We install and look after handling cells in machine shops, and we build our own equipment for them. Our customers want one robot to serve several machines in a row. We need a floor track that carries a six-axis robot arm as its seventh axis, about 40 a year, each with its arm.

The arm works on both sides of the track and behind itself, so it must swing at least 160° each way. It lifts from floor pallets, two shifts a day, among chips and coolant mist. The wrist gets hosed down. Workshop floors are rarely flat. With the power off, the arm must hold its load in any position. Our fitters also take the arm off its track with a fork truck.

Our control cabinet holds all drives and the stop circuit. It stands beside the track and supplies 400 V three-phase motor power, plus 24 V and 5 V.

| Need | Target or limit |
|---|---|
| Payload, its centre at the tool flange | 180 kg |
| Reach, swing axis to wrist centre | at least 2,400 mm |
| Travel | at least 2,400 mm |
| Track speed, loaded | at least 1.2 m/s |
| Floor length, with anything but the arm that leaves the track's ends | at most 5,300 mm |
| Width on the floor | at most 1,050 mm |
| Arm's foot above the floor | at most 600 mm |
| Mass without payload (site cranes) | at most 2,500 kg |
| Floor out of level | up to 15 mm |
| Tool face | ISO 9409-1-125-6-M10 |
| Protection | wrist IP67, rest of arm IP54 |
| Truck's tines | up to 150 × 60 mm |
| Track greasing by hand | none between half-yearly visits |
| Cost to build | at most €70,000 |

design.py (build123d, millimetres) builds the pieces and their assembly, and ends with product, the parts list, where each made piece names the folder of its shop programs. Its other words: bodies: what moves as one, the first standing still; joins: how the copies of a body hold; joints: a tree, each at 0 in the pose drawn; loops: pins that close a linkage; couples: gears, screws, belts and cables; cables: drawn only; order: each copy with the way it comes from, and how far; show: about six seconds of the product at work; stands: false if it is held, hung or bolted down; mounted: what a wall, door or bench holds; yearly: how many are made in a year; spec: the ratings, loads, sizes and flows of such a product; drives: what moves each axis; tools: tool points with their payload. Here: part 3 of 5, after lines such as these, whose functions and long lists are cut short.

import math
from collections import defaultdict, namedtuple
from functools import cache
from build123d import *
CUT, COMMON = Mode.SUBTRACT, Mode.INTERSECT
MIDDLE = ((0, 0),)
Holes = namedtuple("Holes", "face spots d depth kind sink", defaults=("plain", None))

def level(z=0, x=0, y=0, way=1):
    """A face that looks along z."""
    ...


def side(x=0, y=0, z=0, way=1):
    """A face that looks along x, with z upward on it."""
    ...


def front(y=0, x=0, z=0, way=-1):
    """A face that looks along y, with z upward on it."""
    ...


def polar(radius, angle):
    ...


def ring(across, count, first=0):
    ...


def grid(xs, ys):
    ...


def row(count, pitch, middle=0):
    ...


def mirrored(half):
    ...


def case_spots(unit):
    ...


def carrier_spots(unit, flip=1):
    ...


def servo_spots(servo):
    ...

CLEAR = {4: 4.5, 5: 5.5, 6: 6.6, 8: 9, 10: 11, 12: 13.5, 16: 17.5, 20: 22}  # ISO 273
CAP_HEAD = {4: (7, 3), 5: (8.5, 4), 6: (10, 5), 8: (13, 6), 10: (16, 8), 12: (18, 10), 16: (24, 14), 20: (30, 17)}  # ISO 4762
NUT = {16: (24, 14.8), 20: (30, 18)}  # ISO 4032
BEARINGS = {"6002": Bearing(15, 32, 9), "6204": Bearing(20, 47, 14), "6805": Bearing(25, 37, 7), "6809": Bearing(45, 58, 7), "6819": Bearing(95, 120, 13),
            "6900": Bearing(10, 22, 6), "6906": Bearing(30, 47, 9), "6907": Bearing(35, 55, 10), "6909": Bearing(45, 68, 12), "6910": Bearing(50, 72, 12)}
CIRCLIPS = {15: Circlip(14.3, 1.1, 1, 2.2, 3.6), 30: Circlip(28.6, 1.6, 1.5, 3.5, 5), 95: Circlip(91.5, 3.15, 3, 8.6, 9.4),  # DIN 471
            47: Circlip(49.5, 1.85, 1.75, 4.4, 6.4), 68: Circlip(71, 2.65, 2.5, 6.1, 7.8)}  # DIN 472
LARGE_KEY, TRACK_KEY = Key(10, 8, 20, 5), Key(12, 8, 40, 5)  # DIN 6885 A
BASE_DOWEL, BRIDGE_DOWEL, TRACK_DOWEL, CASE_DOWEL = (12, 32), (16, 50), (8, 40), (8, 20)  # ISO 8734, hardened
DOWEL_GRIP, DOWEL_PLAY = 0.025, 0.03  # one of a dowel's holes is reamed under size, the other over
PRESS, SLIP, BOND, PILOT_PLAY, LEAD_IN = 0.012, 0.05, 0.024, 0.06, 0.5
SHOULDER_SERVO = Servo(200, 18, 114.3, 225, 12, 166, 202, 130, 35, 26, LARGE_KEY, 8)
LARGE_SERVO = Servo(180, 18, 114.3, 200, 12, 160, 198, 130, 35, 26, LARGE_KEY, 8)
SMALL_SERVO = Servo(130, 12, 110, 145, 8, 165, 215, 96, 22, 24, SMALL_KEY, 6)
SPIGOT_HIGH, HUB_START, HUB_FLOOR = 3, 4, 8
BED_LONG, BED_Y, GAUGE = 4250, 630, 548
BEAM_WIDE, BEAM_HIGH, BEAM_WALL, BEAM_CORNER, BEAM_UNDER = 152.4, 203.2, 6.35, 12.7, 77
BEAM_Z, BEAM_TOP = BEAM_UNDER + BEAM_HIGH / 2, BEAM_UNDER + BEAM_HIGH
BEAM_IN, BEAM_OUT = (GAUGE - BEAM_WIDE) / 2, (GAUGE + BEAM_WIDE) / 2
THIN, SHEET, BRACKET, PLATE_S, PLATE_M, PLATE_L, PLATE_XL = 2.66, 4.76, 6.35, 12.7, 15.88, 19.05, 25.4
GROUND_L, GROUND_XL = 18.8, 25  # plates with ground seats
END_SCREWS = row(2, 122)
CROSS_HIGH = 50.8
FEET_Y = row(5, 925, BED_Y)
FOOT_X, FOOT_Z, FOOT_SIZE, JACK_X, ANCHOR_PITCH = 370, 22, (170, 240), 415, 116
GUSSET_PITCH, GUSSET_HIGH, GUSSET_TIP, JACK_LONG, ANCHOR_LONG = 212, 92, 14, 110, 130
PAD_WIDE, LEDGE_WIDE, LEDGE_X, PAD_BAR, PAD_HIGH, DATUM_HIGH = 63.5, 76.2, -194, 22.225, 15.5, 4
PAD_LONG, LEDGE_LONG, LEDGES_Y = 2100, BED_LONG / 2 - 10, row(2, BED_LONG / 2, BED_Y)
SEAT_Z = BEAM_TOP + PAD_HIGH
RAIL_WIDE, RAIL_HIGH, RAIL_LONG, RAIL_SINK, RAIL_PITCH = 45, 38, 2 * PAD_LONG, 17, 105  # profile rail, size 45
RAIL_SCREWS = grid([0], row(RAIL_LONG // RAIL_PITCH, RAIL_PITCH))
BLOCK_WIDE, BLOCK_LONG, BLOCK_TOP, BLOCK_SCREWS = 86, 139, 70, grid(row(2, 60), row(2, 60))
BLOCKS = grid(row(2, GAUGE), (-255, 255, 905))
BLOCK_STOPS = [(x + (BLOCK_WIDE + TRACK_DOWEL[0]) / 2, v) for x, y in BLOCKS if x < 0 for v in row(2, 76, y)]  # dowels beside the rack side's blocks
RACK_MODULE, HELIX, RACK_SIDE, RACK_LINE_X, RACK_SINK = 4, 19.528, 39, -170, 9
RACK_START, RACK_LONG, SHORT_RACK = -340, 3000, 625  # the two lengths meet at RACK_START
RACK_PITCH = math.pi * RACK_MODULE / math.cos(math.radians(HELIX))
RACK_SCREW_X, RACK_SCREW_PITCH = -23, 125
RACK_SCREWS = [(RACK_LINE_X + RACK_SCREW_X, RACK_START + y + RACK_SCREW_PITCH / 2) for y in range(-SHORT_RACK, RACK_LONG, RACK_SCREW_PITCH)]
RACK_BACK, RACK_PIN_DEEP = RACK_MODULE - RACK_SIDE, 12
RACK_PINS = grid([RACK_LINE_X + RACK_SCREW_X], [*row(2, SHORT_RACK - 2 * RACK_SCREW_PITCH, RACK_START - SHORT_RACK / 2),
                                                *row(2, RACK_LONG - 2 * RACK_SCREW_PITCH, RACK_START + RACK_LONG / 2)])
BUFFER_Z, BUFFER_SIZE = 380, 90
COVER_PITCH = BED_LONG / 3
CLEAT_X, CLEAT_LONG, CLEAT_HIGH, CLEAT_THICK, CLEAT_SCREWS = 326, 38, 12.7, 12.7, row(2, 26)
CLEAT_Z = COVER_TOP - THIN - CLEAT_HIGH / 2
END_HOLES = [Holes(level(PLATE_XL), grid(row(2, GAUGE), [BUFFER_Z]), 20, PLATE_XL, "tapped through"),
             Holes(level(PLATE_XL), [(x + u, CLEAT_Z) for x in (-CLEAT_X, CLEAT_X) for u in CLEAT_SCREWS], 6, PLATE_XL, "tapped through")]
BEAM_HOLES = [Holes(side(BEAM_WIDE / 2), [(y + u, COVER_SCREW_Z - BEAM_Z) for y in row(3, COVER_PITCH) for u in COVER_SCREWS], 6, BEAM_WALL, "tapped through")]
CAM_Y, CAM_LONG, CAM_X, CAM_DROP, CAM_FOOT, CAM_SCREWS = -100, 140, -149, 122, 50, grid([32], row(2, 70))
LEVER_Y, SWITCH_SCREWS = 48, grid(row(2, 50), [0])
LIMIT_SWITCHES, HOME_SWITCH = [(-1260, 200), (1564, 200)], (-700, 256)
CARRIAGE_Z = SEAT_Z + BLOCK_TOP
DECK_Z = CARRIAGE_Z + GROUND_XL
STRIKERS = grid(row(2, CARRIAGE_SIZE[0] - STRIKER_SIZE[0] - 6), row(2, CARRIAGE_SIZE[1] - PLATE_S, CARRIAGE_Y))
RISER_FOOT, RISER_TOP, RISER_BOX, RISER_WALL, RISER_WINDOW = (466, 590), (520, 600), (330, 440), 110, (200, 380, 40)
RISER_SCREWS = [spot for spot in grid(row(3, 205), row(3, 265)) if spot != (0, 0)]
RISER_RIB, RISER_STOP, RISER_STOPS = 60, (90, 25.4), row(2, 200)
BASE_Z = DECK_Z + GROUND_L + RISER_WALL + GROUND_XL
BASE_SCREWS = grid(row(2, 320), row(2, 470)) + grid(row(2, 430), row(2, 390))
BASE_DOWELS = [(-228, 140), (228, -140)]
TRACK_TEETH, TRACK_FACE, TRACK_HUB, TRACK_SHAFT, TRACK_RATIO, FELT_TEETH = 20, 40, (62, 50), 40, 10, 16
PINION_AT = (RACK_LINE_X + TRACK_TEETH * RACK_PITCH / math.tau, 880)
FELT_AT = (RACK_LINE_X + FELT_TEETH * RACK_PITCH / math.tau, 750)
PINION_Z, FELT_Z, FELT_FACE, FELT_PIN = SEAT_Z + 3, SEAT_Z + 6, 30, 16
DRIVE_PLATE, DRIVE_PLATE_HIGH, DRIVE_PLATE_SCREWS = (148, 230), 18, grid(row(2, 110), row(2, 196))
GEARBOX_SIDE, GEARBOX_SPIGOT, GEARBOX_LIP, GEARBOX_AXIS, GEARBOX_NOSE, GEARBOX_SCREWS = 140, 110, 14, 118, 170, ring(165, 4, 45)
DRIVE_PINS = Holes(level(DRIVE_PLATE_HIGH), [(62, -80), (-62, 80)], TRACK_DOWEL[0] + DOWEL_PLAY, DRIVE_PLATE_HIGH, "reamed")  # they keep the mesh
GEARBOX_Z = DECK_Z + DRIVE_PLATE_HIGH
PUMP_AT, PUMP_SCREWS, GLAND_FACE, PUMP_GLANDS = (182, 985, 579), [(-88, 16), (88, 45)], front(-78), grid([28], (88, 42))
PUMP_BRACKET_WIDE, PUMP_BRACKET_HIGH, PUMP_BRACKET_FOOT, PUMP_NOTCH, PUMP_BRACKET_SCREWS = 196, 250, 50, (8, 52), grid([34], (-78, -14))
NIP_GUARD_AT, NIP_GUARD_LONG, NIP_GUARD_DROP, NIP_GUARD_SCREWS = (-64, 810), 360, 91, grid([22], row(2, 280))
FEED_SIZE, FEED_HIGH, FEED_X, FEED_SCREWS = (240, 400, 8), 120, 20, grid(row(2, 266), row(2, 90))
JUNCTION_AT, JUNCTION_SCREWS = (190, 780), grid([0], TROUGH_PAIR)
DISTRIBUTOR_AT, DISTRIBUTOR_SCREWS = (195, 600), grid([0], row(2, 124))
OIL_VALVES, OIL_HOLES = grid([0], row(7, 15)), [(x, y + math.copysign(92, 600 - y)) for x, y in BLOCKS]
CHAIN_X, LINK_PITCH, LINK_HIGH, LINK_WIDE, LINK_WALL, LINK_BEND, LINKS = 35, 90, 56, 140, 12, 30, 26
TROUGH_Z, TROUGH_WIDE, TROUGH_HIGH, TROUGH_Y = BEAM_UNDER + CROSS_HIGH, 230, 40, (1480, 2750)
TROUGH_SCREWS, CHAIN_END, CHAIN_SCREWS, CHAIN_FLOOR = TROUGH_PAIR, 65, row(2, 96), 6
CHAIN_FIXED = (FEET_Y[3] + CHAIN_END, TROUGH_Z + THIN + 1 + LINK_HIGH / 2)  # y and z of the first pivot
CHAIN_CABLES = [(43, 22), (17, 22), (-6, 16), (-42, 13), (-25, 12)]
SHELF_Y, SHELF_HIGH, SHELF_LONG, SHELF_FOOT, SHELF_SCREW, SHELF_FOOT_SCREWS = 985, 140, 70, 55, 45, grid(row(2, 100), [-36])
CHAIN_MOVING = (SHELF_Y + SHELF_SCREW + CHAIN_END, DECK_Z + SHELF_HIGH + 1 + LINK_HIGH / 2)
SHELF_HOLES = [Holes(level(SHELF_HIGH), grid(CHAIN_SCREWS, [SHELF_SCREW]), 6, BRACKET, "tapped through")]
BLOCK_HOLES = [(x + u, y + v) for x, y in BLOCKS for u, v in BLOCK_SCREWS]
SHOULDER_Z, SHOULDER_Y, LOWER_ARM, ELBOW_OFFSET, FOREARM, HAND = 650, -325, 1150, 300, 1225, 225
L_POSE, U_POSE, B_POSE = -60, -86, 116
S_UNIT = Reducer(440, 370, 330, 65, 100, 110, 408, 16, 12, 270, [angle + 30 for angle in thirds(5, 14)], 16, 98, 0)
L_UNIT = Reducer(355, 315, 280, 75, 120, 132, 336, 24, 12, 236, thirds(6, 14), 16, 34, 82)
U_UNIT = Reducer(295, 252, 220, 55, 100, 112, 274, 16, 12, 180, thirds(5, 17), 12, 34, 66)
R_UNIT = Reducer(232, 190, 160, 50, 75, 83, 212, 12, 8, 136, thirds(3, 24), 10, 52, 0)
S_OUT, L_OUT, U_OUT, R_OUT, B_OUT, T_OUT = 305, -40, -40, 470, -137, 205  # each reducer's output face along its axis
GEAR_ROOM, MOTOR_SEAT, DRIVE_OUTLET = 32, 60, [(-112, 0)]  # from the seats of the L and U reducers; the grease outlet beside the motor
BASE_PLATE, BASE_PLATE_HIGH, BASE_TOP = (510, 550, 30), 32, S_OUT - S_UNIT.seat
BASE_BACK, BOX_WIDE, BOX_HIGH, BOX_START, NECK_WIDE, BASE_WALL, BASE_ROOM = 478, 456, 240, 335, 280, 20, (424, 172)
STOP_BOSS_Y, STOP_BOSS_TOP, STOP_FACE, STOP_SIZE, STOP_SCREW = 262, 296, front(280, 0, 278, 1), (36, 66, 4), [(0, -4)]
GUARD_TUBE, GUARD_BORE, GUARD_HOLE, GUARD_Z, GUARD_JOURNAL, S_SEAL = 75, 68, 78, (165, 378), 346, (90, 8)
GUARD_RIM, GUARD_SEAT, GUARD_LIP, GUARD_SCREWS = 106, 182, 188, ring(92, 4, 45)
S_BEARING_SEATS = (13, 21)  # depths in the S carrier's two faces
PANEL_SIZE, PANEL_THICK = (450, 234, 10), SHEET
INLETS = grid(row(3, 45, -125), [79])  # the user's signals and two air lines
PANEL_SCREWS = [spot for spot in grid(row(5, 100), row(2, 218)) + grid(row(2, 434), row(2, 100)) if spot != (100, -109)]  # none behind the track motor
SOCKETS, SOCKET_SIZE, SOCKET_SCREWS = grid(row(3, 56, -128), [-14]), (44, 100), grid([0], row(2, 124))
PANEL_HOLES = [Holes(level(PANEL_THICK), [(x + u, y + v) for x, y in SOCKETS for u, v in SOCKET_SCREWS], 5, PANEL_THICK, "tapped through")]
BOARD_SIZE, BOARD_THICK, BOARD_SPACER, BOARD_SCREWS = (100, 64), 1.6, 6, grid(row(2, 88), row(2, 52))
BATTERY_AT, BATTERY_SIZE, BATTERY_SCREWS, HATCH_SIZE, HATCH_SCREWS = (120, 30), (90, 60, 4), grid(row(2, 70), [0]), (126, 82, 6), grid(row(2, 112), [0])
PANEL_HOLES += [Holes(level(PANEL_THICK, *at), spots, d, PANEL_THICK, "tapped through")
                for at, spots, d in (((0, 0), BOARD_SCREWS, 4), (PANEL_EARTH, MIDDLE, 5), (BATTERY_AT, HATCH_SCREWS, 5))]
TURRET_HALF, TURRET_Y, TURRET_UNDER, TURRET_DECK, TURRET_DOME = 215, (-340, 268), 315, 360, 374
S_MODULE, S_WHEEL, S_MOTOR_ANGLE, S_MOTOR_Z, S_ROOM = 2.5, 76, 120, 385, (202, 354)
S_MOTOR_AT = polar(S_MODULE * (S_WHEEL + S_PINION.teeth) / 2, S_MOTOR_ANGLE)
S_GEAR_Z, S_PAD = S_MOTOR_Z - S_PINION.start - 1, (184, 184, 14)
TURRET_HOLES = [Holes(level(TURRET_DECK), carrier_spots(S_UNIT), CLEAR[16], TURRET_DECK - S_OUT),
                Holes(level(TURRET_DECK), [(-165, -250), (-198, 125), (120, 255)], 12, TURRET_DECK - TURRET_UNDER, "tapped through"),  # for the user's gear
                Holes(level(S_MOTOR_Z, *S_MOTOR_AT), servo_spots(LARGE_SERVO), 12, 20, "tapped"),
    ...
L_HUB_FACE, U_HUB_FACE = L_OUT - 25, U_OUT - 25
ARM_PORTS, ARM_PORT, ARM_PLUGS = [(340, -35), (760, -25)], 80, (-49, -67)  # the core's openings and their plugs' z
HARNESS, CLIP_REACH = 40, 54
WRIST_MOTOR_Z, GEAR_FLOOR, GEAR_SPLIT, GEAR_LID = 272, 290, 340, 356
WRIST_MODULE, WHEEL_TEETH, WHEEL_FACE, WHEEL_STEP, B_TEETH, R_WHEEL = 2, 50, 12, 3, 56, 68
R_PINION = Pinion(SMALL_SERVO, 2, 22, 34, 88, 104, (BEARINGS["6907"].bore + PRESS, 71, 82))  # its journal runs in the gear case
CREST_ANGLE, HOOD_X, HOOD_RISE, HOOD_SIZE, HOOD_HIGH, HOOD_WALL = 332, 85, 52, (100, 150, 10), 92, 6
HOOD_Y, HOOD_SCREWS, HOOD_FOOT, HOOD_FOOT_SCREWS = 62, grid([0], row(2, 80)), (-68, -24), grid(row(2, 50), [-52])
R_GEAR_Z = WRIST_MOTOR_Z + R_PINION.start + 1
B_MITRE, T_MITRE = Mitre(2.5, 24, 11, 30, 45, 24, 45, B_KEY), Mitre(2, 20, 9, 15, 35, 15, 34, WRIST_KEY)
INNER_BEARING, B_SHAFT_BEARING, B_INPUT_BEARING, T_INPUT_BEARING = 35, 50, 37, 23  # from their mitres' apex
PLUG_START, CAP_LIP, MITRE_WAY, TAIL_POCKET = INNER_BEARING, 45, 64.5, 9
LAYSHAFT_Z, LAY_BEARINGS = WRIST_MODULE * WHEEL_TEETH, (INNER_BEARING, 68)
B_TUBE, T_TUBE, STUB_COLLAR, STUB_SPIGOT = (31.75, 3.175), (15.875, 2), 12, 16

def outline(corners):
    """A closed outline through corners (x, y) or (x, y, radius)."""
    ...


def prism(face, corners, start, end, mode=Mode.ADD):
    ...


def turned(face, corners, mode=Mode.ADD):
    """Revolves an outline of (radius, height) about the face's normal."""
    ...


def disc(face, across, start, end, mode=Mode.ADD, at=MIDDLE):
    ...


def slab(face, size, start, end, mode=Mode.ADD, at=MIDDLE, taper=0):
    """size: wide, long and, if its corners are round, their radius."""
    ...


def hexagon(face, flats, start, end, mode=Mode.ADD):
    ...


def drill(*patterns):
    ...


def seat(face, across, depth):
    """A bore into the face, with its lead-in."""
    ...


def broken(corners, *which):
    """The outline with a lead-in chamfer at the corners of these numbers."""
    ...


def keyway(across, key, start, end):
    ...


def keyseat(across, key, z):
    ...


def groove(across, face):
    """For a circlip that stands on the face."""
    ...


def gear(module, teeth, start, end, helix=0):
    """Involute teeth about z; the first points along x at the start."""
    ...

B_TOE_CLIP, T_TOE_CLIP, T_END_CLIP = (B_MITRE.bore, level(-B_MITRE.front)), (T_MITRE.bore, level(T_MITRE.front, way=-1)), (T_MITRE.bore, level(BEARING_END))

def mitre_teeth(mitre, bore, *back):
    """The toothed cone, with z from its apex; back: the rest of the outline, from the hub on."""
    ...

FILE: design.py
def mitre_gear(mitre):
    with BuildPart() as part:
        mitre_teeth(mitre, mitre.bore, (mitre.hub / 2, mitre.back), (mitre.bore / 2, mitre.back))
        keyway(mitre.bore, mitre.key, 0, mitre.back)
    return part.part


def input_shaft(mitre, number, start, tail):
    """The B and T reducers' input gear, in one with its mitre gear, for a bearing at each end."""
    journal, end = (BEARINGS[number].bore + PRESS) / 2, start + BEARINGS[number].wide
    pin, tip = (BEARINGS["6900"].bore + PRESS / 2) / 2, tail + BEARINGS["6900"].wide
    with BuildPart() as shaft:
        mitre_teeth(mitre, 0, *broken([(mitre.hub / 2, start), (journal, start), (journal, end), (6.5, end), (6.5, tail), (pin, tail), (pin, tip), (0, tip)], 2, 6))
    return shaft.part


def make_b_input_gear():
    return input_shaft(B_MITRE._replace(hub=50), "6909", B_INPUT_BEARING, -B_OUT - TAIL_POCKET)


def make_t_input_gear():
    return input_shaft(T_MITRE, "6906", T_INPUT_BEARING, T_OUT - LAYSHAFT_Z - TAIL_POCKET)


def centre_gear(module, teeth, face, bore, *steps):
    """The input of a hollow reducer; steps: (across, from, to)."""
    gear(module, teeth, 0, face)
    for step in steps:
        disc(level(), *step)
    disc(level(), bore, -200, 200, CUT)

S_BEARINGS_Z = (S_GEAR_Z - S_OUT, S_GEAR_Z - S_OUT + S_UNIT.end - S_BEARING_SEATS[1])  # down from the centre gear's top
S_GEAR_CLIP = (BEARINGS["6819"].bore, level(S_BEARINGS_Z[1] + BEARINGS["6819"].wide))


def make_s_centre_gear():
    with BuildPart() as part:
        centre_gear(S_MODULE, S_WHEEL, 22, GUARD_TUBE + 6, (102, 22, S_BEARINGS_Z[0]), (BEARINGS["6819"].bore + PRESS, 22, S_BEARINGS_Z[0] + S_UNIT.end))
        groove(*S_GEAR_CLIP)
    return part.part


def make_r_centre_gear():
    shoulder, size = GEAR_LID - R_GEAR_Z, BEARINGS["6809"]
    with BuildPart() as part:
        centre_gear(WRIST_MODULE, R_WHEEL, 14, 37, (R_UNIT.bore - 0.1, 14, 70), (size.bore + 3, shoulder, 0), (size.bore + PRESS, shoulder - size.wide, 0))
    return part.part


def servo_case(servo):
    """Stator, brake and encoder; z = 0 is the flange's face, and the plugs look along y."""
    half, corner = servo.flange / 2 - 1, servo.flange * 0.3
    with BuildPart() as case:
        slab(level(), (servo.flange, servo.flange, 10), 0, servo.lip)
        disc(level(), servo.spigot, -SPIGOT_HIGH, 0)
        prism(level(), mirrored([(half - corner, -half, 6), (half, corner - half, 6), (half, half - corner, 6), (half - corner, half, 6)]), servo.lip, servo.body)
        turned(level(), [(0, servo.body), (servo.cap / 2 + 8, servo.body), (servo.cap / 2 + 8, servo.body + 16, 3), (servo.cap / 2, servo.body + 16),
                         (servo.cap / 2 - 3, servo.length, 10), (0, servo.length)])
        disc(level(), 24, servo.length, servo.length + 2)  # the encoder's plug
        disc(level(), 9, servo.body + 16, servo.body + 20, at=ring(servo.cap + 4, 4, 45))  # the heads of its cover's screws
        slab(front(0, 0, servo.body - 35, 1), (46, 46, 5), 0, half + 8)
        disc(front(0, 0, servo.body - 35, 1), 34, 0, half + 22)
        disc(front(0, 0, servo.length - 20, 1), 22, 0, servo.cap / 2 + 16)
        disc(level(), CLEAR[servo.screw], 0, servo.lip, CUT, servo_spots(servo))
        disc(level(), servo.shaft + 0.2, -SPIGOT_HIGH, servo.body, CUT)
        disc(level(), servo.flange / 2 + 2, servo.lip + 5, servo.body - 40, CUT)
    return case.part


def servo_rotor(servo):
    with BuildPart() as rotor:
        disc(level(), servo.shaft - 0.02, -servo.reach, servo.body - 1)
        disc(level(), servo.flange / 2, servo.lip + 5.1, servo.body - 40.1)
        disc(level(), servo.end_screw, -servo.reach, 20 - servo.reach, CUT)
        keyseat(servo.shaft, servo.key, -(servo.reach + HUB_START) / 2)
    return rotor.part


def make_gearbox_case():
    """Right-angle planetary reducer: the output points down, the motor's flange toward -y."""
    nose = front(0, 0, GEARBOX_AXIS)
    with BuildPart() as case:
        slab(level(), (GEARBOX_SIDE, GEARBOX_SIDE, 8), 0, GEARBOX_LIP)
        disc(level(), GEARBOX_SPIGOT, -15, 0)
        turned(level(), [(0, 0), (68, 0), (68, 60), (62, 64), (62, GEARBOX_AXIS + 62, 12), (0, GEARBOX_AXIS + 62)])
        turned(nose, [(0, 0), (44, 0), (44, 122), (70, 134), (70, GEARBOX_NOSE), (0, GEARBOX_NOSE)])
        slab(nose, (LARGE_SERVO.flange, LARGE_SERVO.flange, 10), GEARBOX_NOSE - 22, GEARBOX_NOSE)
        disc(nose, LARGE_SERVO.spigot + PILOT_PLAY, GEARBOX_NOSE - 4, GEARBOX_NOSE, CUT)
        disc(nose, 56, 0, GEARBOX_NOSE, CUT)
        disc(nose, 12, GEARBOX_NOSE - 22, GEARBOX_NOSE, CUT, servo_spots(LARGE_SERVO))
        disc(level(), 55.2, -15, GEARBOX_AXIS + 31, CUT)
        disc(level(), CLEAR[10], 0, GEARBOX_LIP, CUT, GEARBOX_SCREWS)
    return case.part


def make_gearbox_output():
    """z = 0 is the pinion's underside."""
    with BuildPart() as shaft:
        disc(level(), TRACK_SHAFT - 0.02, 1, TRACK_HUB[1])
        disc(level(), 55, TRACK_HUB[1], GEARBOX_Z - PINION_Z + GEARBOX_AXIS + 30)
        disc(level(), 12, 0, 30, CUT)
        keyseat(TRACK_SHAFT, TRACK_KEY, TRACK_HUB[1] / 2)
    return shaft.part


def make_gearbox_input():
    with BuildPart() as hub:
        disc(level(), 55, HUB_START, GEARBOX_NOSE - 28)
        disc(level(), LARGE_SERVO.shaft, 0, 30, CUT)
        keyway(LARGE_SERVO.shaft, LARGE_KEY, 0, 30)
    return hub.part


# ================================================================ bought: track
def make_rail():
    half = RAIL_WIDE / 2
    with BuildPart() as rail:
        prism(front(), mirrored([(half, 0), (half, 12), (half - 6, 17), (half - 6, 23), (half, 28), (half, 34), (half - 4, RAIL_HIGH)]), -RAIL_LONG / 2, RAIL_LONG / 2)
        drill(Holes(level(RAIL_HIGH), RAIL_SCREWS, 14, RAIL_HIGH, sink=(20, RAIL_SINK)))
    return rail.part


def make_runner_block():
    half = RAIL_WIDE / 2 + 0.05
    with BuildPart() as block:
        slab(level(), (BLOCK_WIDE, 97), 9.5, BLOCK_TOP)
        slab(level(), (BLOCK_WIDE - 2, BLOCK_LONG), 10, BLOCK_TOP - 2)
        prism(front(), mirrored([(half, 0), (half, 12.05), (half - 6, 17.05), (half - 6, 22.95), (half, 27.95), (half, 34.05), (half - 4, RAIL_HIGH + 0.05)]),
              -BLOCK_LONG, BLOCK_LONG, CUT)
        disc(level(BLOCK_TOP), 12, -17, 0, CUT, BLOCK_SCREWS)
    return block.part


def rack(long, joint):
    """x = 0 is the pitch line; at half height the middle of a gap lies at the joint."""
    slope, lean = math.tan(math.radians(20)) / math.cos(math.radians(HELIX)), math.tan(math.radians(HELIX))
    tooth = [(x, way * (RACK_PITCH / 4 - x * slope)) for x, way in ((-1.25 * RACK_MODULE, -1), (RACK_MODULE, -1), (RACK_MODULE, 1), (-1.25 * RACK_MODULE, 1))]
    teeth = [(x, y + (k + 0.5) * RACK_PITCH + joint % RACK_PITCH + lean * RACK_SIDE / 2) for k in range(-3, round(long / RACK_PITCH) + 2) for x, y in tooth]
    with BuildPart() as bar:
        extrude(outline([(RACK_BACK, teeth[0][1]), *teeth, (RACK_BACK, teeth[-1][1])]), RACK_SIDE * math.hypot(1, lean), dir=(0, -lean, 1))
        slab(level(0, 0, long / 2), (100, long), -1, RACK_SIDE + 1, COMMON)
        drill(Holes(level(RACK_SIDE), grid([RACK_SCREW_X], row(long // RACK_SCREW_PITCH, RACK_SCREW_PITCH, long / 2)), 10, RACK_SIDE, sink=(15, RACK_SINK)))
        disc(level(), TRACK_DOWEL[0] + DOWEL_PLAY, 0, RACK_SIDE, CUT, grid([RACK_SCREW_X], row(2, long - 2 * RACK_SCREW_PITCH, long / 2)))
    return bar.part


def make_felt_gear():
    with BuildPart() as felt:
        gear(RACK_MODULE, FELT_TEETH, 0, FELT_FACE, HELIX)
        disc(level(), FELT_PIN + 0.2, 0, FELT_FACE, CUT)
    return felt.part


def make_felt_axle():
    top = CARRIAGE_Z - FELT_Z
    with BuildPart() as axle:
        disc(level(), 26, -4, -0.2)
        disc(level(), FELT_PIN, -1, top)
        hexagon(level(), 24, FELT_FACE + 0.2, top)
        disc(level(), 12, top, top + 20)
    return axle.part


def make_buffer():
    with BuildPart() as buffer:
        turned(level(), [(0, 0), (BUFFER_SIZE / 2, 0), (BUFFER_SIZE / 2 - 2, BUFFER_SIZE, 8), (0, BUFFER_SIZE)])
        add(make_buffer_stud(), mode=CUT)
    return buffer.part


def make_buffer_stud():
    with BuildPart() as stud:
        turned(level(), [(0, 0), (20, 0), (20, 3), (30, 3), (30, 6), (0, 6)])
        disc(level(), 20, -22, 0)
    return stud.part


def make_limit_switch():
    with BuildPart() as switch:
        slab(level(), (72, 40, 4), 0, 36)
        slab(level(0, LEVER_Y), (30, 30, 3), 3, 38)
        disc(side(0, 0, 18), 22, -52, 0)
        disc(level(), CLEAR[5], 0, 36, CUT, SWITCH_SCREWS)
    return switch.part


def make_switch_lever():
    with BuildPart() as lever:
        disc(level(0, LEVER_Y), 16, 38, 46)
        slab(level(0, LEVER_Y, 22), (10, 54, 4), 42, 46)
        disc(level(0, LEVER_Y, 45), 18, 46, 55)
    return lever.part


def make_home_switch():
    with BuildPart() as switch:
        slab(level(), (64, 26, 3), 0, 36)
        slab(level(), (30, 26, 3), 36, 46)
        disc(level(), CLEAR[5], 0, 36, CUT, SWITCH_SCREWS)
    return switch.part


def link_cheeks(start, end, pin=None, eye=None):
    """A chain link's side plates along y: full between start and end, lapped at the pin and the eye."""
    outer, inner = LINK_WIDE / 2, LINK_WIDE / 2 - LINK_WALL
    lap = (outer + inner) / 2
    slab(side(0, (start + end) / 2), (end - start, LINK_HIGH), inner, outer)
    if pin is not None:
        disc(side(0, pin), LINK_HIGH, inner, lap - 0.2)
        slab(side(0, pin + math.copysign(22, start - pin)), (44, LINK_HIGH - 2), inner, lap - 0.2)
        disc(side(0, pin), 20, inner, outer - 1)
    if eye is not None:
        disc(side(0, eye), LINK_HIGH, lap + 0.2, outer)
        slab(side(0, eye - 22), (44, LINK_HIGH - 2), lap + 0.2, outer)
        disc(side(0, eye), 20.4, inner, outer, CUT)
    mirror(about=Plane.YZ)


def make_chain_link():
    with BuildPart() as link:
        link_cheeks(LINK_PITCH / 2 - 9, LINK_PITCH / 2 + 9, 0, LINK_PITCH)
        slab(side(0, LINK_PITCH / 2), (34, 5), LINK_WALL - LINK_WIDE / 2, LINK_WIDE / 2 - LINK_WALL, at=grid([0], row(2, LINK_HIGH - 5)))
    return link.part


def chain_end(way, **pivot):
    with BuildPart() as end:
        link_cheeks(*sorted((way * 36, way * (CHAIN_END + 20))), **pivot)
        floor = level(-LINK_HIGH / 2 - 1, 0, way * CHAIN_END)
        slab(floor, (LINK_WIDE, 40), 0, CHAIN_FLOOR)
        disc(floor, CLEAR[6], 0, CHAIN_FLOOR, CUT, grid(CHAIN_SCREWS, [0]))
        relief = front(way * (CHAIN_END + 15))
        slab(relief, (LINK_WIDE, LINK_HIGH), -5, 5)
        for x, across in CHAIN_CABLES:
            disc(relief, across + 0.4, -5, 5, CUT, [(x, 0)])
    return end.part


def make_pump_head():
    """x = 0 is its back, and z = 0 the tank's rim."""
    with BuildPart() as head:
        slab(level(0, 62, -6), (116, 142, 8), 0, 128, taper=1)
        fillet(head.edges().group_by(Axis.Z)[-1], 5)
        slab(level(0, 65, 8), (130, 186, 8), -16, 2)
        slab(side(0, 0, 30), (PUMP_BRACKET_WIDE, 60, 4), 0, 6)
        disc(level(0, 98, 83), 30, 0, 20)
        disc(GLAND_FACE, 26, -6, 0, at=PUMP_GLANDS)
        slab(side(0, -14, 72), (84, 56, 4), 116, 122, CUT)
        disc(side(), CLEAR[6], 0, 6, CUT, PUMP_SCREWS)
    return head.part


def make_pump_tank():
    with BuildPart() as tank:
        slab(level(0, 64, 4, -1), (120, 168, 14), 16, 140, taper=2)
    return tank.part


def make_pump_display():
    with BuildPart() as display:
        slab(side(0, -14, 72), (84, 56, 4), 116, 121)
    return display.part


def make_pump_gland():
    with BuildPart() as gland:
        hexagon(level(), 22, 0, 6)
        turned(level(), [(0, 6), (9, 6), (9, 18, 3), (0, 18)])
    return gland.part


def make_distributor():
    with BuildPart() as block:
        slab(level(), (24, 138), 0, 20)
        disc(level(), 10, 20, 32, at=OIL_VALVES)
        disc(level(), CLEAR[6], 0, 20, CUT, DISTRIBUTOR_SCREWS)
    return block.part


def make_junction_box():
    with BuildPart() as box:
        slab(level(), (76, 150, 6), 0, 42)
        slab(level(), (80, 154, 8), 42, 54)
        slab(level(), (30, 192, 6), 0, 4)
        disc(level(), CLEAR[6], 0, 4, CUT, JUNCTION_SCREWS)
    return box.part


def make_terminal_box():
    wide, long, corner = FEED_SIZE
    with BuildPart() as box:
        slab(level(), FEED_SIZE, 0, FEED_HIGH - 16)
        slab(level(), (wide + 4, long + 4, corner + 2), FEED_HIGH - 16, FEED_HIGH)
        slab(level(), (wide + 46, 112, 6), 0, 4)
        disc(level(), CLEAR[6], 0, 4, CUT, FEED_SCREWS)
    return box.part


# ================================================================ bought: small parts
def make_panel_socket():
    with BuildPart() as socket:
        slab(level(), (SOCKET_SIZE[0] + 4, 140, 5), 0, 4)
        slab(level(), (*SOCKET_SIZE, 5), 4, 28)
        slab(level(), (SOCKET_SIZE[0] - 8, SOCKET_SIZE[1] - 8, 3), -18, 0)
        slab(level(), (34, 90, 3), 10, 28, CUT)
        disc(level(), CLEAR[5], 0, 4, CUT, SOCKET_SCREWS)
    return socket.part


def make_panel_plug():
    with BuildPart() as plug:
        slab(level(), (*SOCKET_SIZE, 5), 28, 80, taper=3)
        slab(level(), (34.04, 90.04, 3), 10, 28)
        hexagon(level(), 32, 80, 96)
    return plug.part


def make_battery():
    with BuildPart() as pack:
        slab(level(), BATTERY_SIZE, -30, 0)
        disc(level(), 5, -12, 0, CUT, BATTERY_SCREWS)
    return pack.part


def make_board_spacer():
    with BuildPart() as spacer:
        disc(level(), 8, 0, BOARD_SPACER)
        disc(level(), 4.3, 0, BOARD_SPACER, CUT)
    return spacer.part


def make_outlet():
    with BuildPart() as outlet:
        disc(level(), 20, -12, 0)
        hexagon(level(), 27, 0, 8)
        turned(level(), [(0, 8), (17, 8), (17, 32, 4), (0, 32)])
        disc(level(), 6, -12, 26, CUT)
    return outlet.part


def make_harness_clip():
    """A cushioned P-clip; the harness runs along x."""
    loop = side(0, -CLIP_REACH, HARNESS / 2 + 3)
    with BuildPart() as clip:
        slab(level(0, 0, 6 - CLIP_REACH / 2), (22, CLIP_REACH + 12), 0, 3)
        disc(loop, HARNESS + 7, -11, 11)
        disc(loop, HARNESS + 1, -11, 11, CUT)
        disc(level(), CLEAR[8], 0, 3, CUT)
    return clip.part


def make_harness_hood():
    """It turns the harness from the elbow's side toward the motors."""
    with BuildPart() as hood:
        slab(level(), HOOD_SIZE, 0, HOOD_HIGH)
        fillet(hood.edges().group_by(Axis.Z)[-1], 8)
        slab(level(0, -12 - HOOD_WALL, -12 - HOOD_WALL), (HOOD_SIZE[0] + 24, HOOD_SIZE[1] + 24, 5), HOOD_WALL, HOOD_HIGH - HOOD_WALL, CUT)
        disc(level(), 6, 0, HOOD_WALL, CUT, HOOD_SCREWS)
    return hood.part


def make_earth_lug():
    with BuildPart() as lug:
        disc(level(), 11, 0, 1)
        slab(level(0, 10), (14, 6), 0, 1)
        disc(side(0, 0, 3), 5.6, 10, 20)
        disc(level(), 5.3, 0, 1, CUT)
    return lug.part


def make_lock_nut():
    with BuildPart() as nut:
        hexagon(level(), 26, 0, 6)
        disc(level(), 20, 0, 6, CUT)
    return nut.part


def make_grease_plug():
    with BuildPart() as plug:
        turned(level(), broken([(0, -10), (5, -10), (5, 0), (0, 0)], 1))
        hexagon(level(), 5, -4, 0, CUT)
    return plug.part


def make_core_plug():
    with BuildPart() as plug:
        disc(level(), ARM_PORT + 1, 0, 7)
        disc(level(), ARM_PORT - 9, 3, 7, CUT)
    return plug.part


def make_steady_bush():
    """Halfway along the B shaft it keeps the T shaft from whirling."""
    with BuildPart() as bush:
        disc(level(), B_TUBE[0] - 2 * B_TUBE[1] - SLIP, 0, 19.05)
        seat(level(19.05), T_TUBE[0] + SLIP, 19.05)
    return bush.part


def shaft_seal(shaft, outside, high):
    lip, rim = shaft / 2, outside / 2
    with BuildPart() as seal:
        turned(level(), [(lip + 0.2, 0), (rim, 0), (rim, high), (rim - 2, high), (rim - 2, 2.5), (lip + 2.5, 2.5), (lip + 2.5, high - 1), (lip - 0.4, high - 1)])
    return seal.part


def plain_ring(bore, outside, thick):
    with BuildPart() as part:
        disc(level(), outside, 0, thick)
        disc(level(), bore, 0, thick, CUT)
    return part.part


def circlip(across):
    """Sprung into its groove, with its gap toward -x."""
    clip = CIRCLIPS[across]
    way, gap = math.copysign(1, across - clip.groove), clip.lug
    eye = clip.groove / 2 + way * 0.6 * clip.lug
    eyes = grid([-math.sqrt(eye**2 - gap**2)], (gap, -gap))
    bore, outside = sorted((clip.groove, clip.groove + way * 1.6 * clip.wide))
    with BuildPart() as part:
        turned(level(), [(bore / 2, 0), (outside / 2, 0), (outside / 2, clip.thick), (bore / 2, clip.thick)])
        disc(level(), 0.8 * clip.lug, 0, clip.thick, at=eyes)
        disc(level(), 0.35 * clip.lug, 0, clip.thick, CUT, eyes)
        slab(level(0, -across / 2), (across, gap), 0, clip.thick, CUT)
    return part.part


def bearing_ring(number, outer):
    bore, outside, wide = BEARINGS[number]
    race = bore + 0.32 * (outside - bore)
    with BuildPart() as part:
        disc(level(), outside if outer else race, 0, wide)
        disc(level(), race + 0.1 if outer else bore, 0, wide, CUT)
        for z in (0, wide - 0.3) if outer else ():
            disc(level(), outside - 0.3 * (outside - bore), z, z + 0.3, CUT)
    return part.part


def parallel_key(key):
    with BuildPart() as part:
        with BuildSketch(side()):
            SlotOverall(key.long, key.wide, rotation=90)
        extrude(amount=key.high)
    return part.part


def cap_screw(d, long):
    head, socket = CAP_HEAD[d]
    with BuildPart() as screw:
        turned(level(), [(0, -long), (d / 2, -long), (d / 2, 0), (head / 2, 0), (head / 2, 0.9 * d), (head / 2 - 0.1 * d, d), (0, d)])
        hexagon(level(), socket, 0.45 * d, d, CUT)
    return screw.part


def dowel_pin(across, long):
    with BuildPart() as dowel:
        turned(level(), broken([(0, 0), (across / 2, 0), (across / 2, long), (0, long)], 1, 2))
    return dowel.part


def make_jack_screw():
    with BuildPart() as screw:
        disc(level(), 20, -JACK_LONG, 0)
        hexagon(level(), NUT[20][0], 0, 12.5)
    return screw.part


def make_anchor_stud():
    with BuildPart() as stud:
        disc(level(), 16, -ANCHOR_LONG, 0)
    return stud.part


def hexagon_nut(d):
    with BuildPart() as nut:
        hexagon(level(), NUT[d][0], 0, NUT[d][1])
        disc(level(), d, 0, NUT[d][1], CUT)
    return nut.part


# ================================================================ places and order of assembly
PLACES, BODIES, JOINS = defaultdict(list), defaultdict(list, bed=[]), []


def on(face, spots=MIDDLE, frame=Location()):
    return [frame * face.location * Pos(*spot) for spot in spots]


def normal(place, way=1):
    return [round(way * v, 9) for v in Plane(place).z_dir]


def point(place, *at):
    return [round(v, 6) for v in (place * Pos(*at or (0, 0, 0))).position]


def put(piece, body, places, way=1, travel=60, **joins):
    """Lists copies of a piece and gives their step; way: a direction, or 1 or -1 along the piece's own z."""
    places = places if isinstance(places, list) else [places]
    names = [f"{piece}-{len(PLACES[piece]) + k + 1}" for k in range(len(places))]
    PLACES[piece] += places
    BODIES[body] += names
    for how, others in joins.items():
        JOINS.extend([name, other, how] for name in names for other in ([others] if isinstance(others, str) else others))
    return {"put": names, "from": normal(places[0], way) if way in (1, -1) else list(way), "travel": travel}


def last(piece, back=0):
    return f"{piece}-{len(PLACES[piece]) - back}"


def together(*steps):
    return {**steps[0], "put": [name for step in steps for name in step["put"]]}


def group(name, steps, way, travel):
    return [{"group": name, "steps": steps}, {"put": [f"@{name}"], "from": list(way), "travel": travel}]


def screws(d, long, body, places, kind="Screw"):
    return put(f"{kind} M{d}x{long}", body, places, travel=long + 2)


def painted_screws(d, long, body, places):
    """Screws in view on the arm, which are painted with it; a step each."""
    return [screws(d, long, body, place, "Painted screw") for place in places]


def bearing(number, place, inner, outer, way=1, shaft=(), housing=(), travel=60):
    return together(put(f"Bearing {number} inner", inner, place, way, travel, press=shaft), put(f"Bearing {number} outer", outer, place, way, glue=housing))


def key(size, across, z, body, place):
    at = place * Pos(across / 2 - size.sunk, 0, z)
    return put(f"Key {size.wide}x{size.long}", body, at, normal(at * Rot(0, 90, 0)), 10)


def dowels(size, body, places, into):
    return put("Dowel {}x{}".format(*size), body, places, travel=size[1] + 2, press=into)


def clip_on(clip, body, frame, travel=30, way=1, **joins):
    across, face = clip
    return put(f"Circlip {across}", body, frame * face.location, way, travel, **joins)


def earth(body, place):
    return [put("Earth lug", body, place, travel=250 if body == "bed" else 60), screws(5, 6, body, place * Pos(0, 0, 1))]


def reducer(axis, unit, place, case, carrier, way=1):
    """The reducer with its O-ring."""
    return [together(put(f"{axis} reducer case", case, place, way), put(f"{axis} reducer carrier", carrier, place)),
            put(f"{axis} O-ring", case, place * Pos(0, 0, (unit.seat + unit.end) / 2), travel=30)]


def motor(axis, servo, body, place, pinion=None, turn=0):
    """The motor with its key and pinion, and its four screws."""
    size, rotor, shaft = {SHOULDER_SERVO: "Shoulder", LARGE_SERVO: "Large", SMALL_SERVO: "Small"}[servo], f"{axis} rotor", place * Rot(0, 0, turn)
    steps = [together(put(f"{size} servo", body, place), put(f"{size} servo rotor", rotor, shaft)),
             key(servo.key, servo.shaft, -(servo.reach + HUB_START) / 2, rotor, shaft)]
    if pinion:
        steps += [put(pinion, rotor, shaft * FLIP), screws(servo.end_screw, 20, rotor, shaft * FLIP * Pos(0, 0, servo.reach + HUB_FLOOR))]
    if axis == "R":
        journal = shaft * FLIP * Pos(0, 0, R_PINION.journal[2] - BEARINGS["6907"].wide)
        steps[2:3] = group(pinion, [steps[2], bearing("6907", journal, rotor, body, -1, last(pinion), "Gear case-1", 80)], normal(place, -1), 30)
    return [*group(f"{axis} motor", steps, normal(place), 110 if servo is SMALL_SERVO else 65),
            *[screws(servo.screw, 25 if servo is SMALL_SERVO else 35, body, at) for at in on(level(servo.lip), servo_spots(servo), place)]]


def chain_headings(travel):
    """The slope of each link, from the fixed end on, with the carriage moved so far."""
    def lay(start, run):
        sag = [-4] * (LINKS - 7) + [-2] * 3 + [0] * 4
        return [min(max((k + 1 - start) * LINK_BEND, 0), run + sag[k]) for k in range(LINKS)]
    start, run = 7 + travel / 2 / LINK_PITCH, 180
    for _ in range(60):
        y, z = chain_pivots(lay(start, run))[-1]
        start += (CHAIN_MOVING[0] + travel - y) / 2 / LINK_PITCH
        run += (z - CHAIN_MOVING[1]) / 30
    return lay(start, run)


def chain_pivots(headings):
    pivots = [CHAIN_FIXED]
    for step in (polar(LINK_PITCH, heading) for heading in headings):
        pivots.append((pivots[-1][0] + step[0], pivots[-1][1] + step[1]))
    return pivots


FLIP, UP, DOWN, RIGHT, LEFT = Rot(180, 0, 0), (0, 0, 1), (0, 0, -1), (1, 0, 0), (-1, 0, 0)
HALF_TURNS = [Pos(0, BED_Y) * Rot(0, 0, angle) for angle in (0, 180)]
BASE = Pos(0, 0, BASE_Z)
LOWER = BASE * side(0, SHOULDER_Y, SHOULDER_Z).location * Rot(0, 0, 90 + L_POSE)
ELBOW = Pos(point(LOWER, LOWER_ARM, 0, 0)) * Rot(90 + L_POSE - U_POSE, 0, 0) * Pos(0, ELBOW_OFFSET)
WRIST = ELBOW * Pos(0, 0, FOREARM)
SWING = WRIST * Rot(-B_POSE, 0, 0)
AHEAD, BEHIND = normal(ELBOW), normal(ELBOW, -1)
HEADINGS = chain_headings(0)
LINK_PLACES = [Pos(CHAIN_X, *pivot) * Rot(heading, 0, 0) for pivot, heading in zip(chain_pivots(HEADINGS), HEADINGS)]
LINK_BODIES = [f"link {k + 1}" for k in range(LINKS)]


def rack_mesh(at, z, teeth):
    """Places a helical gear so that a tooth stands in a gap of the rack."""
    along = at[1] - RACK_START - (SEAT_Z + RACK_SIDE / 2 - z) * math.tan(math.radians(HELIX))
    return Pos(*at, z) * Rot(0, 0, 180 + along % RACK_PITCH / RACK_PITCH * 360 / teeth)


FEED_BOX = Pos(FEED_X, BED_Y, TROUGH_Z)


def bed_steps():
    """The bed's seams are MAG fillet welds; the gussets' heels are gouged and welded through to the foot plates' edges."""
    beams, plugs = ["Side beam-1", "Rack beam-1"], front(PLATE_XL - BED_LONG / 2, 0, BEAM_Z)
    steps = [put("Side beam", "bed", HALF_TURNS[0] * Pos(GAUGE / 2, 0, BEAM_Z)),
             put("Cross member", "bed", on(level(BEAM_UNDER + CROSS_HIGH / 2), grid([0], FEET_Y)), LEFT, weld=beams),
             put("Rack beam", "bed", HALF_TURNS[1] * Pos(GAUGE / 2, 0, BEAM_Z), LEFT)]
    for k, half in enumerate(HALF_TURNS):
        steps += [put("Beam plug", "bed", on(plugs, [(way * GAUGE / 2, 0)], half), weld=beams[(k + n) % 2]) for n, way in enumerate((1, -1))]
        steps += [put("Rail pad", "bed", half * Pos(GAUGE / 2, y, BEAM_TOP), weld=beams[k]) for y in row(2, PAD_LONG)]
    for y in FEET_Y:
        gussets = [front(v + PLATE_S / 2, 0, FOOT_Z + PLATE_L).location for v in row(2, GUSSET_PITCH, y)]
        steps.append(put("Foot gusset", "bed", gussets, DOWN, weld=beams))
        steps.append(put("Foot plate", "bed", [Pos(0, y) * Rot(0, 0, angle) * Pos(FOOT_X, 0, FOOT_Z) for angle in (0, 180)], DOWN, weld=steps[-1]["put"]))
    steps.append(put("Rack ledge", "bed", on(level(BEAM_TOP), grid([LEDGE_X], LEDGES_Y)), weld=beams[1]))
    jacks = grid(row(2, 2 * JACK_X), FEET_Y)
    anchors = [(x, v) for x, y in jacks for v in row(2, ANCHOR_PITCH, y)]
    steps += [put("Nut M20", "bed", on(level(FOOT_Z + PLATE_L), jacks)), put("Jack screw", "bed", on(level(PLATE_M + JACK_LONG), jacks))]
    switches = [side(-BEAM_IN, y, z) for y, z in (*LIMIT_SWITCHES, HOME_SWITCH)]
    return [put("Floor plate", "bed", on(level(), jacks)), *group("bed frame", steps, UP, 100),
            put("Anchor stud", "bed", on(level(ANCHOR_LONG), anchors)), put("Nut M16", "bed", on(level(FOOT_Z + PLATE_L), anchors), travel=100),
            put("Rail", "bed", on(level(SEAT_Z), grid(row(2, GAUGE), [BED_Y]))),
            *[screws(12, 35, "bed", on(level(SEAT_Z + RAIL_HIGH - RAIL_SINK, x, BED_Y), RAIL_SCREWS)) for x in row(2, GAUGE)],
            put("Short rack", "bed", Pos(RACK_LINE_X, RACK_START - SHORT_RACK, SEAT_Z)), put("Rack", "bed", Pos(RACK_LINE_X, RACK_START, SEAT_Z)),
            screws(8, 40, "bed", on(level(SEAT_Z + RACK_SIDE - RACK_SINK), RACK_SCREWS)),
            *[dowels(TRACK_DOWEL, "bed", Pos(x, y, SEAT_Z - RACK_PIN_DEEP), f"Rack ledge-{1 + (y > BED_Y)}") for x, y in RACK_PINS],
            *[together(put("Limit switch", "bed", on(face)), put("Switch lever", "bed", on(face))) for face in switches[:2]],
            put("Home switch", "bed", on(switches[2])), *[put("Screw M5x45", "bed", on(face.offset(36), SWITCH_SCREWS), travel=100) for face in switches],
            put("Terminal box", "bed", FEED_BOX), screws(6, 12, "bed", on(level(4), FEED_SCREWS, FEED_BOX)), *earth(*EARTHS[0]),
            put("Chain trough", "bed", Pos(CHAIN_X, sum(TROUGH_Y) / 2, TROUGH_Z)),
            screws(6, 10, "bed", on(level(TROUGH_Z + THIN, CHAIN_X), grid(TROUGH_SCREWS, FEET_Y[3:])))]


PINION = rack_mesh(PINION_AT, PINION_Z, TRACK_TEETH)
GEARBOX = Pos(*PINION_AT, GEARBOX_Z)
TRACK_MOTOR = GEARBOX * front(-GEARBOX_NOSE, 0, GEARBOX_AXIS).location * Rot(0, 0, -90)


def riser_steps():
    foot, middle = DECK_Z + GROUND_L, DECK_Z + GROUND_L + RISER_WALL / 2
    turns, plates = [Rot(0, 0, angle) for angle in (0, 180)], ["Riser foot-1", "Riser top-1"]
    return [put("Riser foot", "carriage", Pos(0, 0, DECK_Z)),
            put("Riser side", "carriage", [turn * side(RISER_BOX[0] / 2 - PLATE_S, 0, middle).location for turn in turns], UP, weld=plates),
            put("Riser end", "carriage", [turn * front(PLATE_S - RISER_BOX[1] / 2, 0, middle).location for turn in turns], UP, 120, weld=plates),
            put("Riser rib", "carriage", [turn * side(x - PLATE_S / 2, RISER_BOX[1] / 2, foot).location for turn in turns for x in row(2, 280)], UP, 120, weld=plates),
            put("Riser top", "carriage", Pos(0, 0, foot + RISER_WALL))]


def carriage_steps():
    body, pump, guard = "carriage", Pos(*PUMP_AT), Pos(*NIP_GUARD_AT, CARRIAGE_Z)
    plate = [put("Carriage plate", body, Pos(0, 0, CARRIAGE_Z)),
             put("Riser stop", body, on(level(DECK_Z), grid(RISER_STOPS, [-(RISER_FOOT[1] + RISER_STOP[1]) / 2])), weld="Carriage plate-1"),
             put("Striker", body, [front(y + PLATE_S / 2, x, BUFFER_Z).location for x, y in STRIKERS], UP, weld="Carriage plate-1"),
             dowels(TRACK_DOWEL, body, on(level(DECK_Z - 1, way=-1), [(x, -y) for x, y in BLOCK_STOPS]), "Carriage plate-1"),
             put("Switch cam", body, Pos(CAM_X, CAM_Y, CARRIAGE_Z), DOWN), screws(8, 20, body, on(level(CARRIAGE_Z - SHEET, CAM_X, CAM_Y, -1), CAM_SCREWS)),
             together(put("Felt gear axle", body, Pos(*FELT_AT, FELT_Z), DOWN), put("Felt gear", "felt gear", rack_mesh(FELT_AT, FELT_Z, FELT_TEETH))),
             *group("guard", [put("Pinion guard", body, guard), put("Rack shroud", body, guard, LEFT, weld="Pinion guard-1")], DOWN, 100),
             screws(6, 12, body, on(level(CARRIAGE_Z - THIN, *NIP_GUARD_AT, -1), NIP_GUARD_SCREWS))]
    drive = [together(put("Track reducer case", body, GEARBOX), put("Track reducer output", "pinion", PINION),
                      put("Track reducer input", "track rotor", TRACK_MOTOR * FLIP, press="Large servo rotor-1")),
             put("Drive plate", body, Pos(*PINION_AT, DECK_Z), DOWN, 130), screws(10, 30, body, on(level(GEARBOX_LIP), GEARBOX_SCREWS, GEARBOX)),
             key(TRACK_KEY, TRACK_SHAFT, TRACK_HUB[1] / 2, "pinion", PINION), put("Track pinion", "pinion", PINION, DOWN),
             put("Pinion washer", "pinion", PINION * FLIP), screws(12, 30, "pinion", PINION * FLIP * Pos(0, 0, SHEET)), *motor("track", LARGE_SERVO, body, TRACK_MOTOR)]
    return [*[put("Runner block", body, on(level(SEAT_Z), [spot]), (0, 1, 0), 3100) for spot in BLOCKS],
            *group("carriage", plate, UP, 200), screws(12, 40, body, on(level(DECK_Z), BLOCK_HOLES)),
            {"group": "track drive", "steps": drive}, {"put": ["@track drive"], "path": [[10, 0, 0], [0, 0, 150]]},
            screws(12, 40, body, on(level(GEARBOX_Z, *PINION_AT), DRIVE_PLATE_SCREWS)),
            dowels(TRACK_DOWEL, body, on(level(GEARBOX_Z - TRACK_DOWEL[1], *PINION_AT), DRIVE_PINS.spots), "Carriage plate-1"),
            *group("riser", riser_steps(), UP, 60), screws(16, 40, body, on(level(DECK_Z + GROUND_L), RISER_SCREWS)),
            dowels(BASE_DOWEL, body, on(level(BASE_Z - 18), BASE_DOWELS), "Riser top-1"),
            put("Chain bracket", body, Pos(CHAIN_X, SHELF_Y, DECK_Z)), screws(8, 20, body, on(level(DECK_Z + BRACKET, CHAIN_X, SHELF_Y), SHELF_FOOT_SCREWS)),
            put("Pump bracket", body, Pos(*PUMP_AT[:2], DECK_Z)), screws(8, 20, body, on(level(DECK_Z + BRACKET, *PUMP_AT[:2]), PUMP_BRACKET_SCREWS)),
            together(*[put(f"Lubricator {part}", body, pump, RIGHT) for part in ("head", "tank", "display")], put("Lubricator gland", body, on(GLAND_FACE, PUMP_GLANDS, pump))),
            put("Screw M6x12", body, on(side(6), PUMP_SCREWS, pump), travel=150),
            put("Distributor", body, Pos(*DISTRIBUTOR_AT, DECK_Z)), screws(6, 30, body, on(level(DECK_Z + 20, *DISTRIBUTOR_AT), DISTRIBUTOR_SCREWS)),
            put("Junction box", body, Pos(*JUNCTION_AT, DECK_Z)), screws(6, 16, body, on(level(DECK_Z + 4, *JUNCTION_AT), JUNCTION_SCREWS))]

def closing_steps():
    steps, end, inside = [], front(-BED_LONG / 2), front(-BED_LONG / 2, way=1)
    for half in HALF_TURNS:
        steps += [put("End plate", "bed", on(end, MIDDLE, half)), screws(20, 50, "bed", on(end.offset(PLATE_XL), grid(row(2, GAUGE), [BEAM_Z + z for z in END_SCREWS]), half))]
        steps += [together(put("Buffer stud", "bed", place, travel=25), put("Buffer", "bed", place)) for place in on(inside, END_HOLES[0].spots, half)]
        steps += [put("Cover cleat", "bed", on(inside, grid(row(2, 2 * CLEAT_X), [CLEAT_Z]), half), UP),
                  screws(6, 25, "bed", on(inside.offset(CLEAT_THICK), END_HOLES[1].spots, half))]
    steps += [put("Chain fixed end", "bed", Pos(CHAIN_X, *CHAIN_FIXED)),
              screws(6, 16, "bed", on(level(TROUGH_Z + THIN + CHAIN_FLOOR, CHAIN_X), grid(CHAIN_SCREWS, FEET_Y[3:4]))),
              put("Chain moving end", "carriage", Pos(CHAIN_X, *CHAIN_MOVING)),
              screws(6, 12, "carriage", on(level(DECK_Z + SHELF_HIGH + CHAIN_FLOOR, CHAIN_X, SHELF_Y), SHELF_HOLES[0].spots))]
    steps += [{"put": put("Chain link", body, place)["put"], "in_place": "opened"} for body, place in zip(LINK_BODIES, LINK_PLACES)]
    for half, way in zip(HALF_TURNS, (RIGHT, LEFT)):
        steps += [put("Side cover", "bed", on(level(), grid([BEAM_OUT], row(3, COVER_PITCH)), half), way, 100),
                  screws(6, 10, "bed", on(side(BEAM_OUT + THIN, 0, BEAM_Z), BEAM_HOLES[0].spots, half))]
    return steps


PANEL = BASE * front(BASE_BACK, 0, BOX_HIGH / 2, 1).location
BOARD, HATCH = PANEL * Pos(0, 0, -BOARD_SPACER) * FLIP, PANEL * Pos(*BATTERY_AT, PANEL_THICK)
S_MOTOR = BASE * Pos(*S_MOTOR_AT, S_MOTOR_Z)
L_FACE, U_FACE = LOWER * Pos(0, 0, L_OUT), LOWER * Pos(LOWER_ARM, 0, U_OUT)
L_CASE, U_CASE = BASE * side(L_OUT, SHOULDER_Y, SHOULDER_Z).location, ELBOW * side(U_OUT, -ELBOW_OFFSET).location
L_MOTOR, U_MOTOR = L_CASE * Pos(0, 0, L_UNIT.seat + MOTOR_SEAT) * Rot(0, 0, 180), U_CASE * Pos(0, 0, U_UNIT.seat + MOTOR_SEAT) * Rot(0, 0, -90)


def main_axes_steps():
    s_face, s_gear = BASE * Pos(0, 0, S_OUT) * FLIP, BASE * Pos(0, 0, S_GEAR_Z) * Rot(0, 0, S_MOTOR_ANGLE + 180 / S_WHEEL) * FLIP
    panel = [put("Connector panel", "carriage", PANEL), put("Panel socket", "carriage", on(level(PANEL_THICK), SOCKETS, PANEL)),
             screws(5, 10, "carriage", on(level(PANEL_THICK + 4), PANEL_HOLES[0].spots, PANEL)),
             put("Board spacer", "carriage", on(level(way=-1), BOARD_SCREWS, PANEL)), put("Backup board", "carriage", BOARD),
             screws(4, 12, "carriage", on(level(BOARD_THICK), BOARD_SCREWS, BOARD)),
             put("Signal outlet", "carriage", on(level(PANEL_THICK), INLETS[:1], PANEL)), put("Air outlet", "carriage", on(level(PANEL_THICK), INLETS[1:], PANEL)),
             put("Lock nut", "carriage", [at * FLIP for at in on(level(), INLETS, PANEL)])]
    hatch = [put("Battery hatch", "carriage", HATCH), put("Encoder battery", "carriage", HATCH, -1), screws(5, 10, "carriage", on(level(THIN), BATTERY_SCREWS, HATCH))]
    upper, lower = (bearing("6819", s_gear * Pos(0, 0, z), "S centre gear", "turret", 1, "S centre gear-1", "S reducer carrier-1", 120) for z in S_BEARINGS_Z)
    s_unit = [*reducer("S", S_UNIT, s_face, "carriage", "turret"), *group("S centre gear", [put("S centre gear", "S centre gear", s_gear), upper], UP, 120),
              lower, clip_on(S_GEAR_CLIP, "S centre gear", s_gear, snap="S centre gear-1")]
    steps = [*group("base", [put("Base", "carriage", BASE), *group("panel", panel, normal(PANEL), 60),
                             screws(5, 12, "carriage", on(level(PANEL_THICK), PANEL_SCREWS, PANEL))], UP, 200),
             screws(20, 55, "carriage", on(level(BASE_PLATE_HIGH), BASE_SCREWS, BASE)),
             *[put("Panel plug", "carriage", place, travel=20, press=f"Panel socket-{k + 1}") for k, place in enumerate(on(level(PANEL_THICK), SOCKETS, PANEL))],
             *group("battery", hatch, normal(PANEL), 40), screws(5, 10, "carriage", on(level(THIN), HATCH_SCREWS, HATCH)),
             put("Stop dog", "carriage", on(STOP_FACE, MIDDLE, BASE)), screws(16, 40, "carriage", on(STOP_FACE.offset(PLATE_L), STOP_SCREW, BASE)),
             put("Guard tube", "carriage", BASE), screws(5, 16, "carriage", on(level(GUARD_LIP), GUARD_SCREWS, BASE)),
             *group("S reducer", s_unit, UP, 200), *painted_screws(12, 55, "carriage", on(level(BASE_Z + S_OUT - S_UNIT.neck), case_spots(S_UNIT))),
             *group("turret", [put("Turret", "turret", BASE), put("Shaft seal", "turret", BASE * Pos(0, 0, S_ROOM[1] + S_SEAL[1]) * FLIP, travel=70, press="Turret-1")], UP, 100),
             *[{"put": step["put"], "path": [[0, 0, 120], [-40, 0, 0]]} for step in painted_screws(16, 80, "turret", on(level(TURRET_DECK), TURRET_HOLES[0].spots, BASE))],
             *motor("S", LARGE_SERVO, "turret", S_MOTOR, "S pinion", S_MOTOR_ANGLE + 180)]
    l_unit = [together(put("L reducer case", "turret", L_CASE), put("L reducer carrier", "lower arm", L_FACE)),
              put("L O-ring", "turret", L_CASE * Pos(0, 0, (L_UNIT.seat + L_UNIT.end) / 2))]
    steps += [*group("L reducer", l_unit, LEFT, 60), screws(12, 65, "turret", on(level(L_UNIT.neck, way=-1), case_spots(L_UNIT), L_CASE)),
              put("Lower arm", "lower arm", LOWER, LEFT, 130), *painted_screws(16, 50, "lower arm", [at * FLIP for at in on(level(L_HUB_FACE), carrier_spots(L_UNIT), LOWER)])]
    u_unit = [together(put("U reducer case", "elbow", U_CASE), put("U reducer carrier", "lower arm", U_FACE)),
              put("U O-ring", "elbow", U_CASE * Pos(0, 0, (U_UNIT.seat + U_UNIT.end) / 2)), put("Elbow housing", "elbow", ELBOW, RIGHT, 100),
              screws(12, 65, "elbow", on(level(U_UNIT.neck, way=-1), case_spots(U_UNIT), U_CASE))]
    return steps + [*group("elbow", u_unit, RIGHT, 140),
                    *painted_screws(12, 45, "lower arm", [at * FLIP for at in on(level(U_HUB_FACE, LOWER_ARM), carrier_spots(U_UNIT), LOWER)]),
                    *motor("L", SHOULDER_SERVO, "turret", L_MOTOR, "L input gear"),
                    *motor("U", LARGE_SERVO, "elbow", U_MOTOR, "U input gear")]


B_INPUT, CROSS, LAY = WRIST * side(way=-1).location * Rot(0, 0, -90), SWING * side().location, SWING * side(0, 0, LAYSHAFT_Z).location
T_INPUT = SWING * Pos(0, 0, LAYSHAFT_Z)


def mitre_steps(shaft, piece, place):
    """Shim, keys, mitre gear and circlip go onto a short shaft; the shim is chosen to set the mesh."""
    body = piece.lower()
    return [put("Mitre shim", body, place * Pos(0, 0, T_MITRE.back), -1), *[key(shaft.key, shaft.across, z, body, place) for z in shaft.keys],
            put("T mitre gear", body, place, -1, press=last(piece)), clip_on(T_TOE_CLIP, body, place)]


def stubs(shaft, place):
    """The ends are TIG-welded into the tube; the seams are dressed flush, and the seats ground in line."""
    return [put(f"{shaft} {end}", shaft, place, way, weld=last(shaft)) for end, way in (("tail", -1), ("head", 1))]
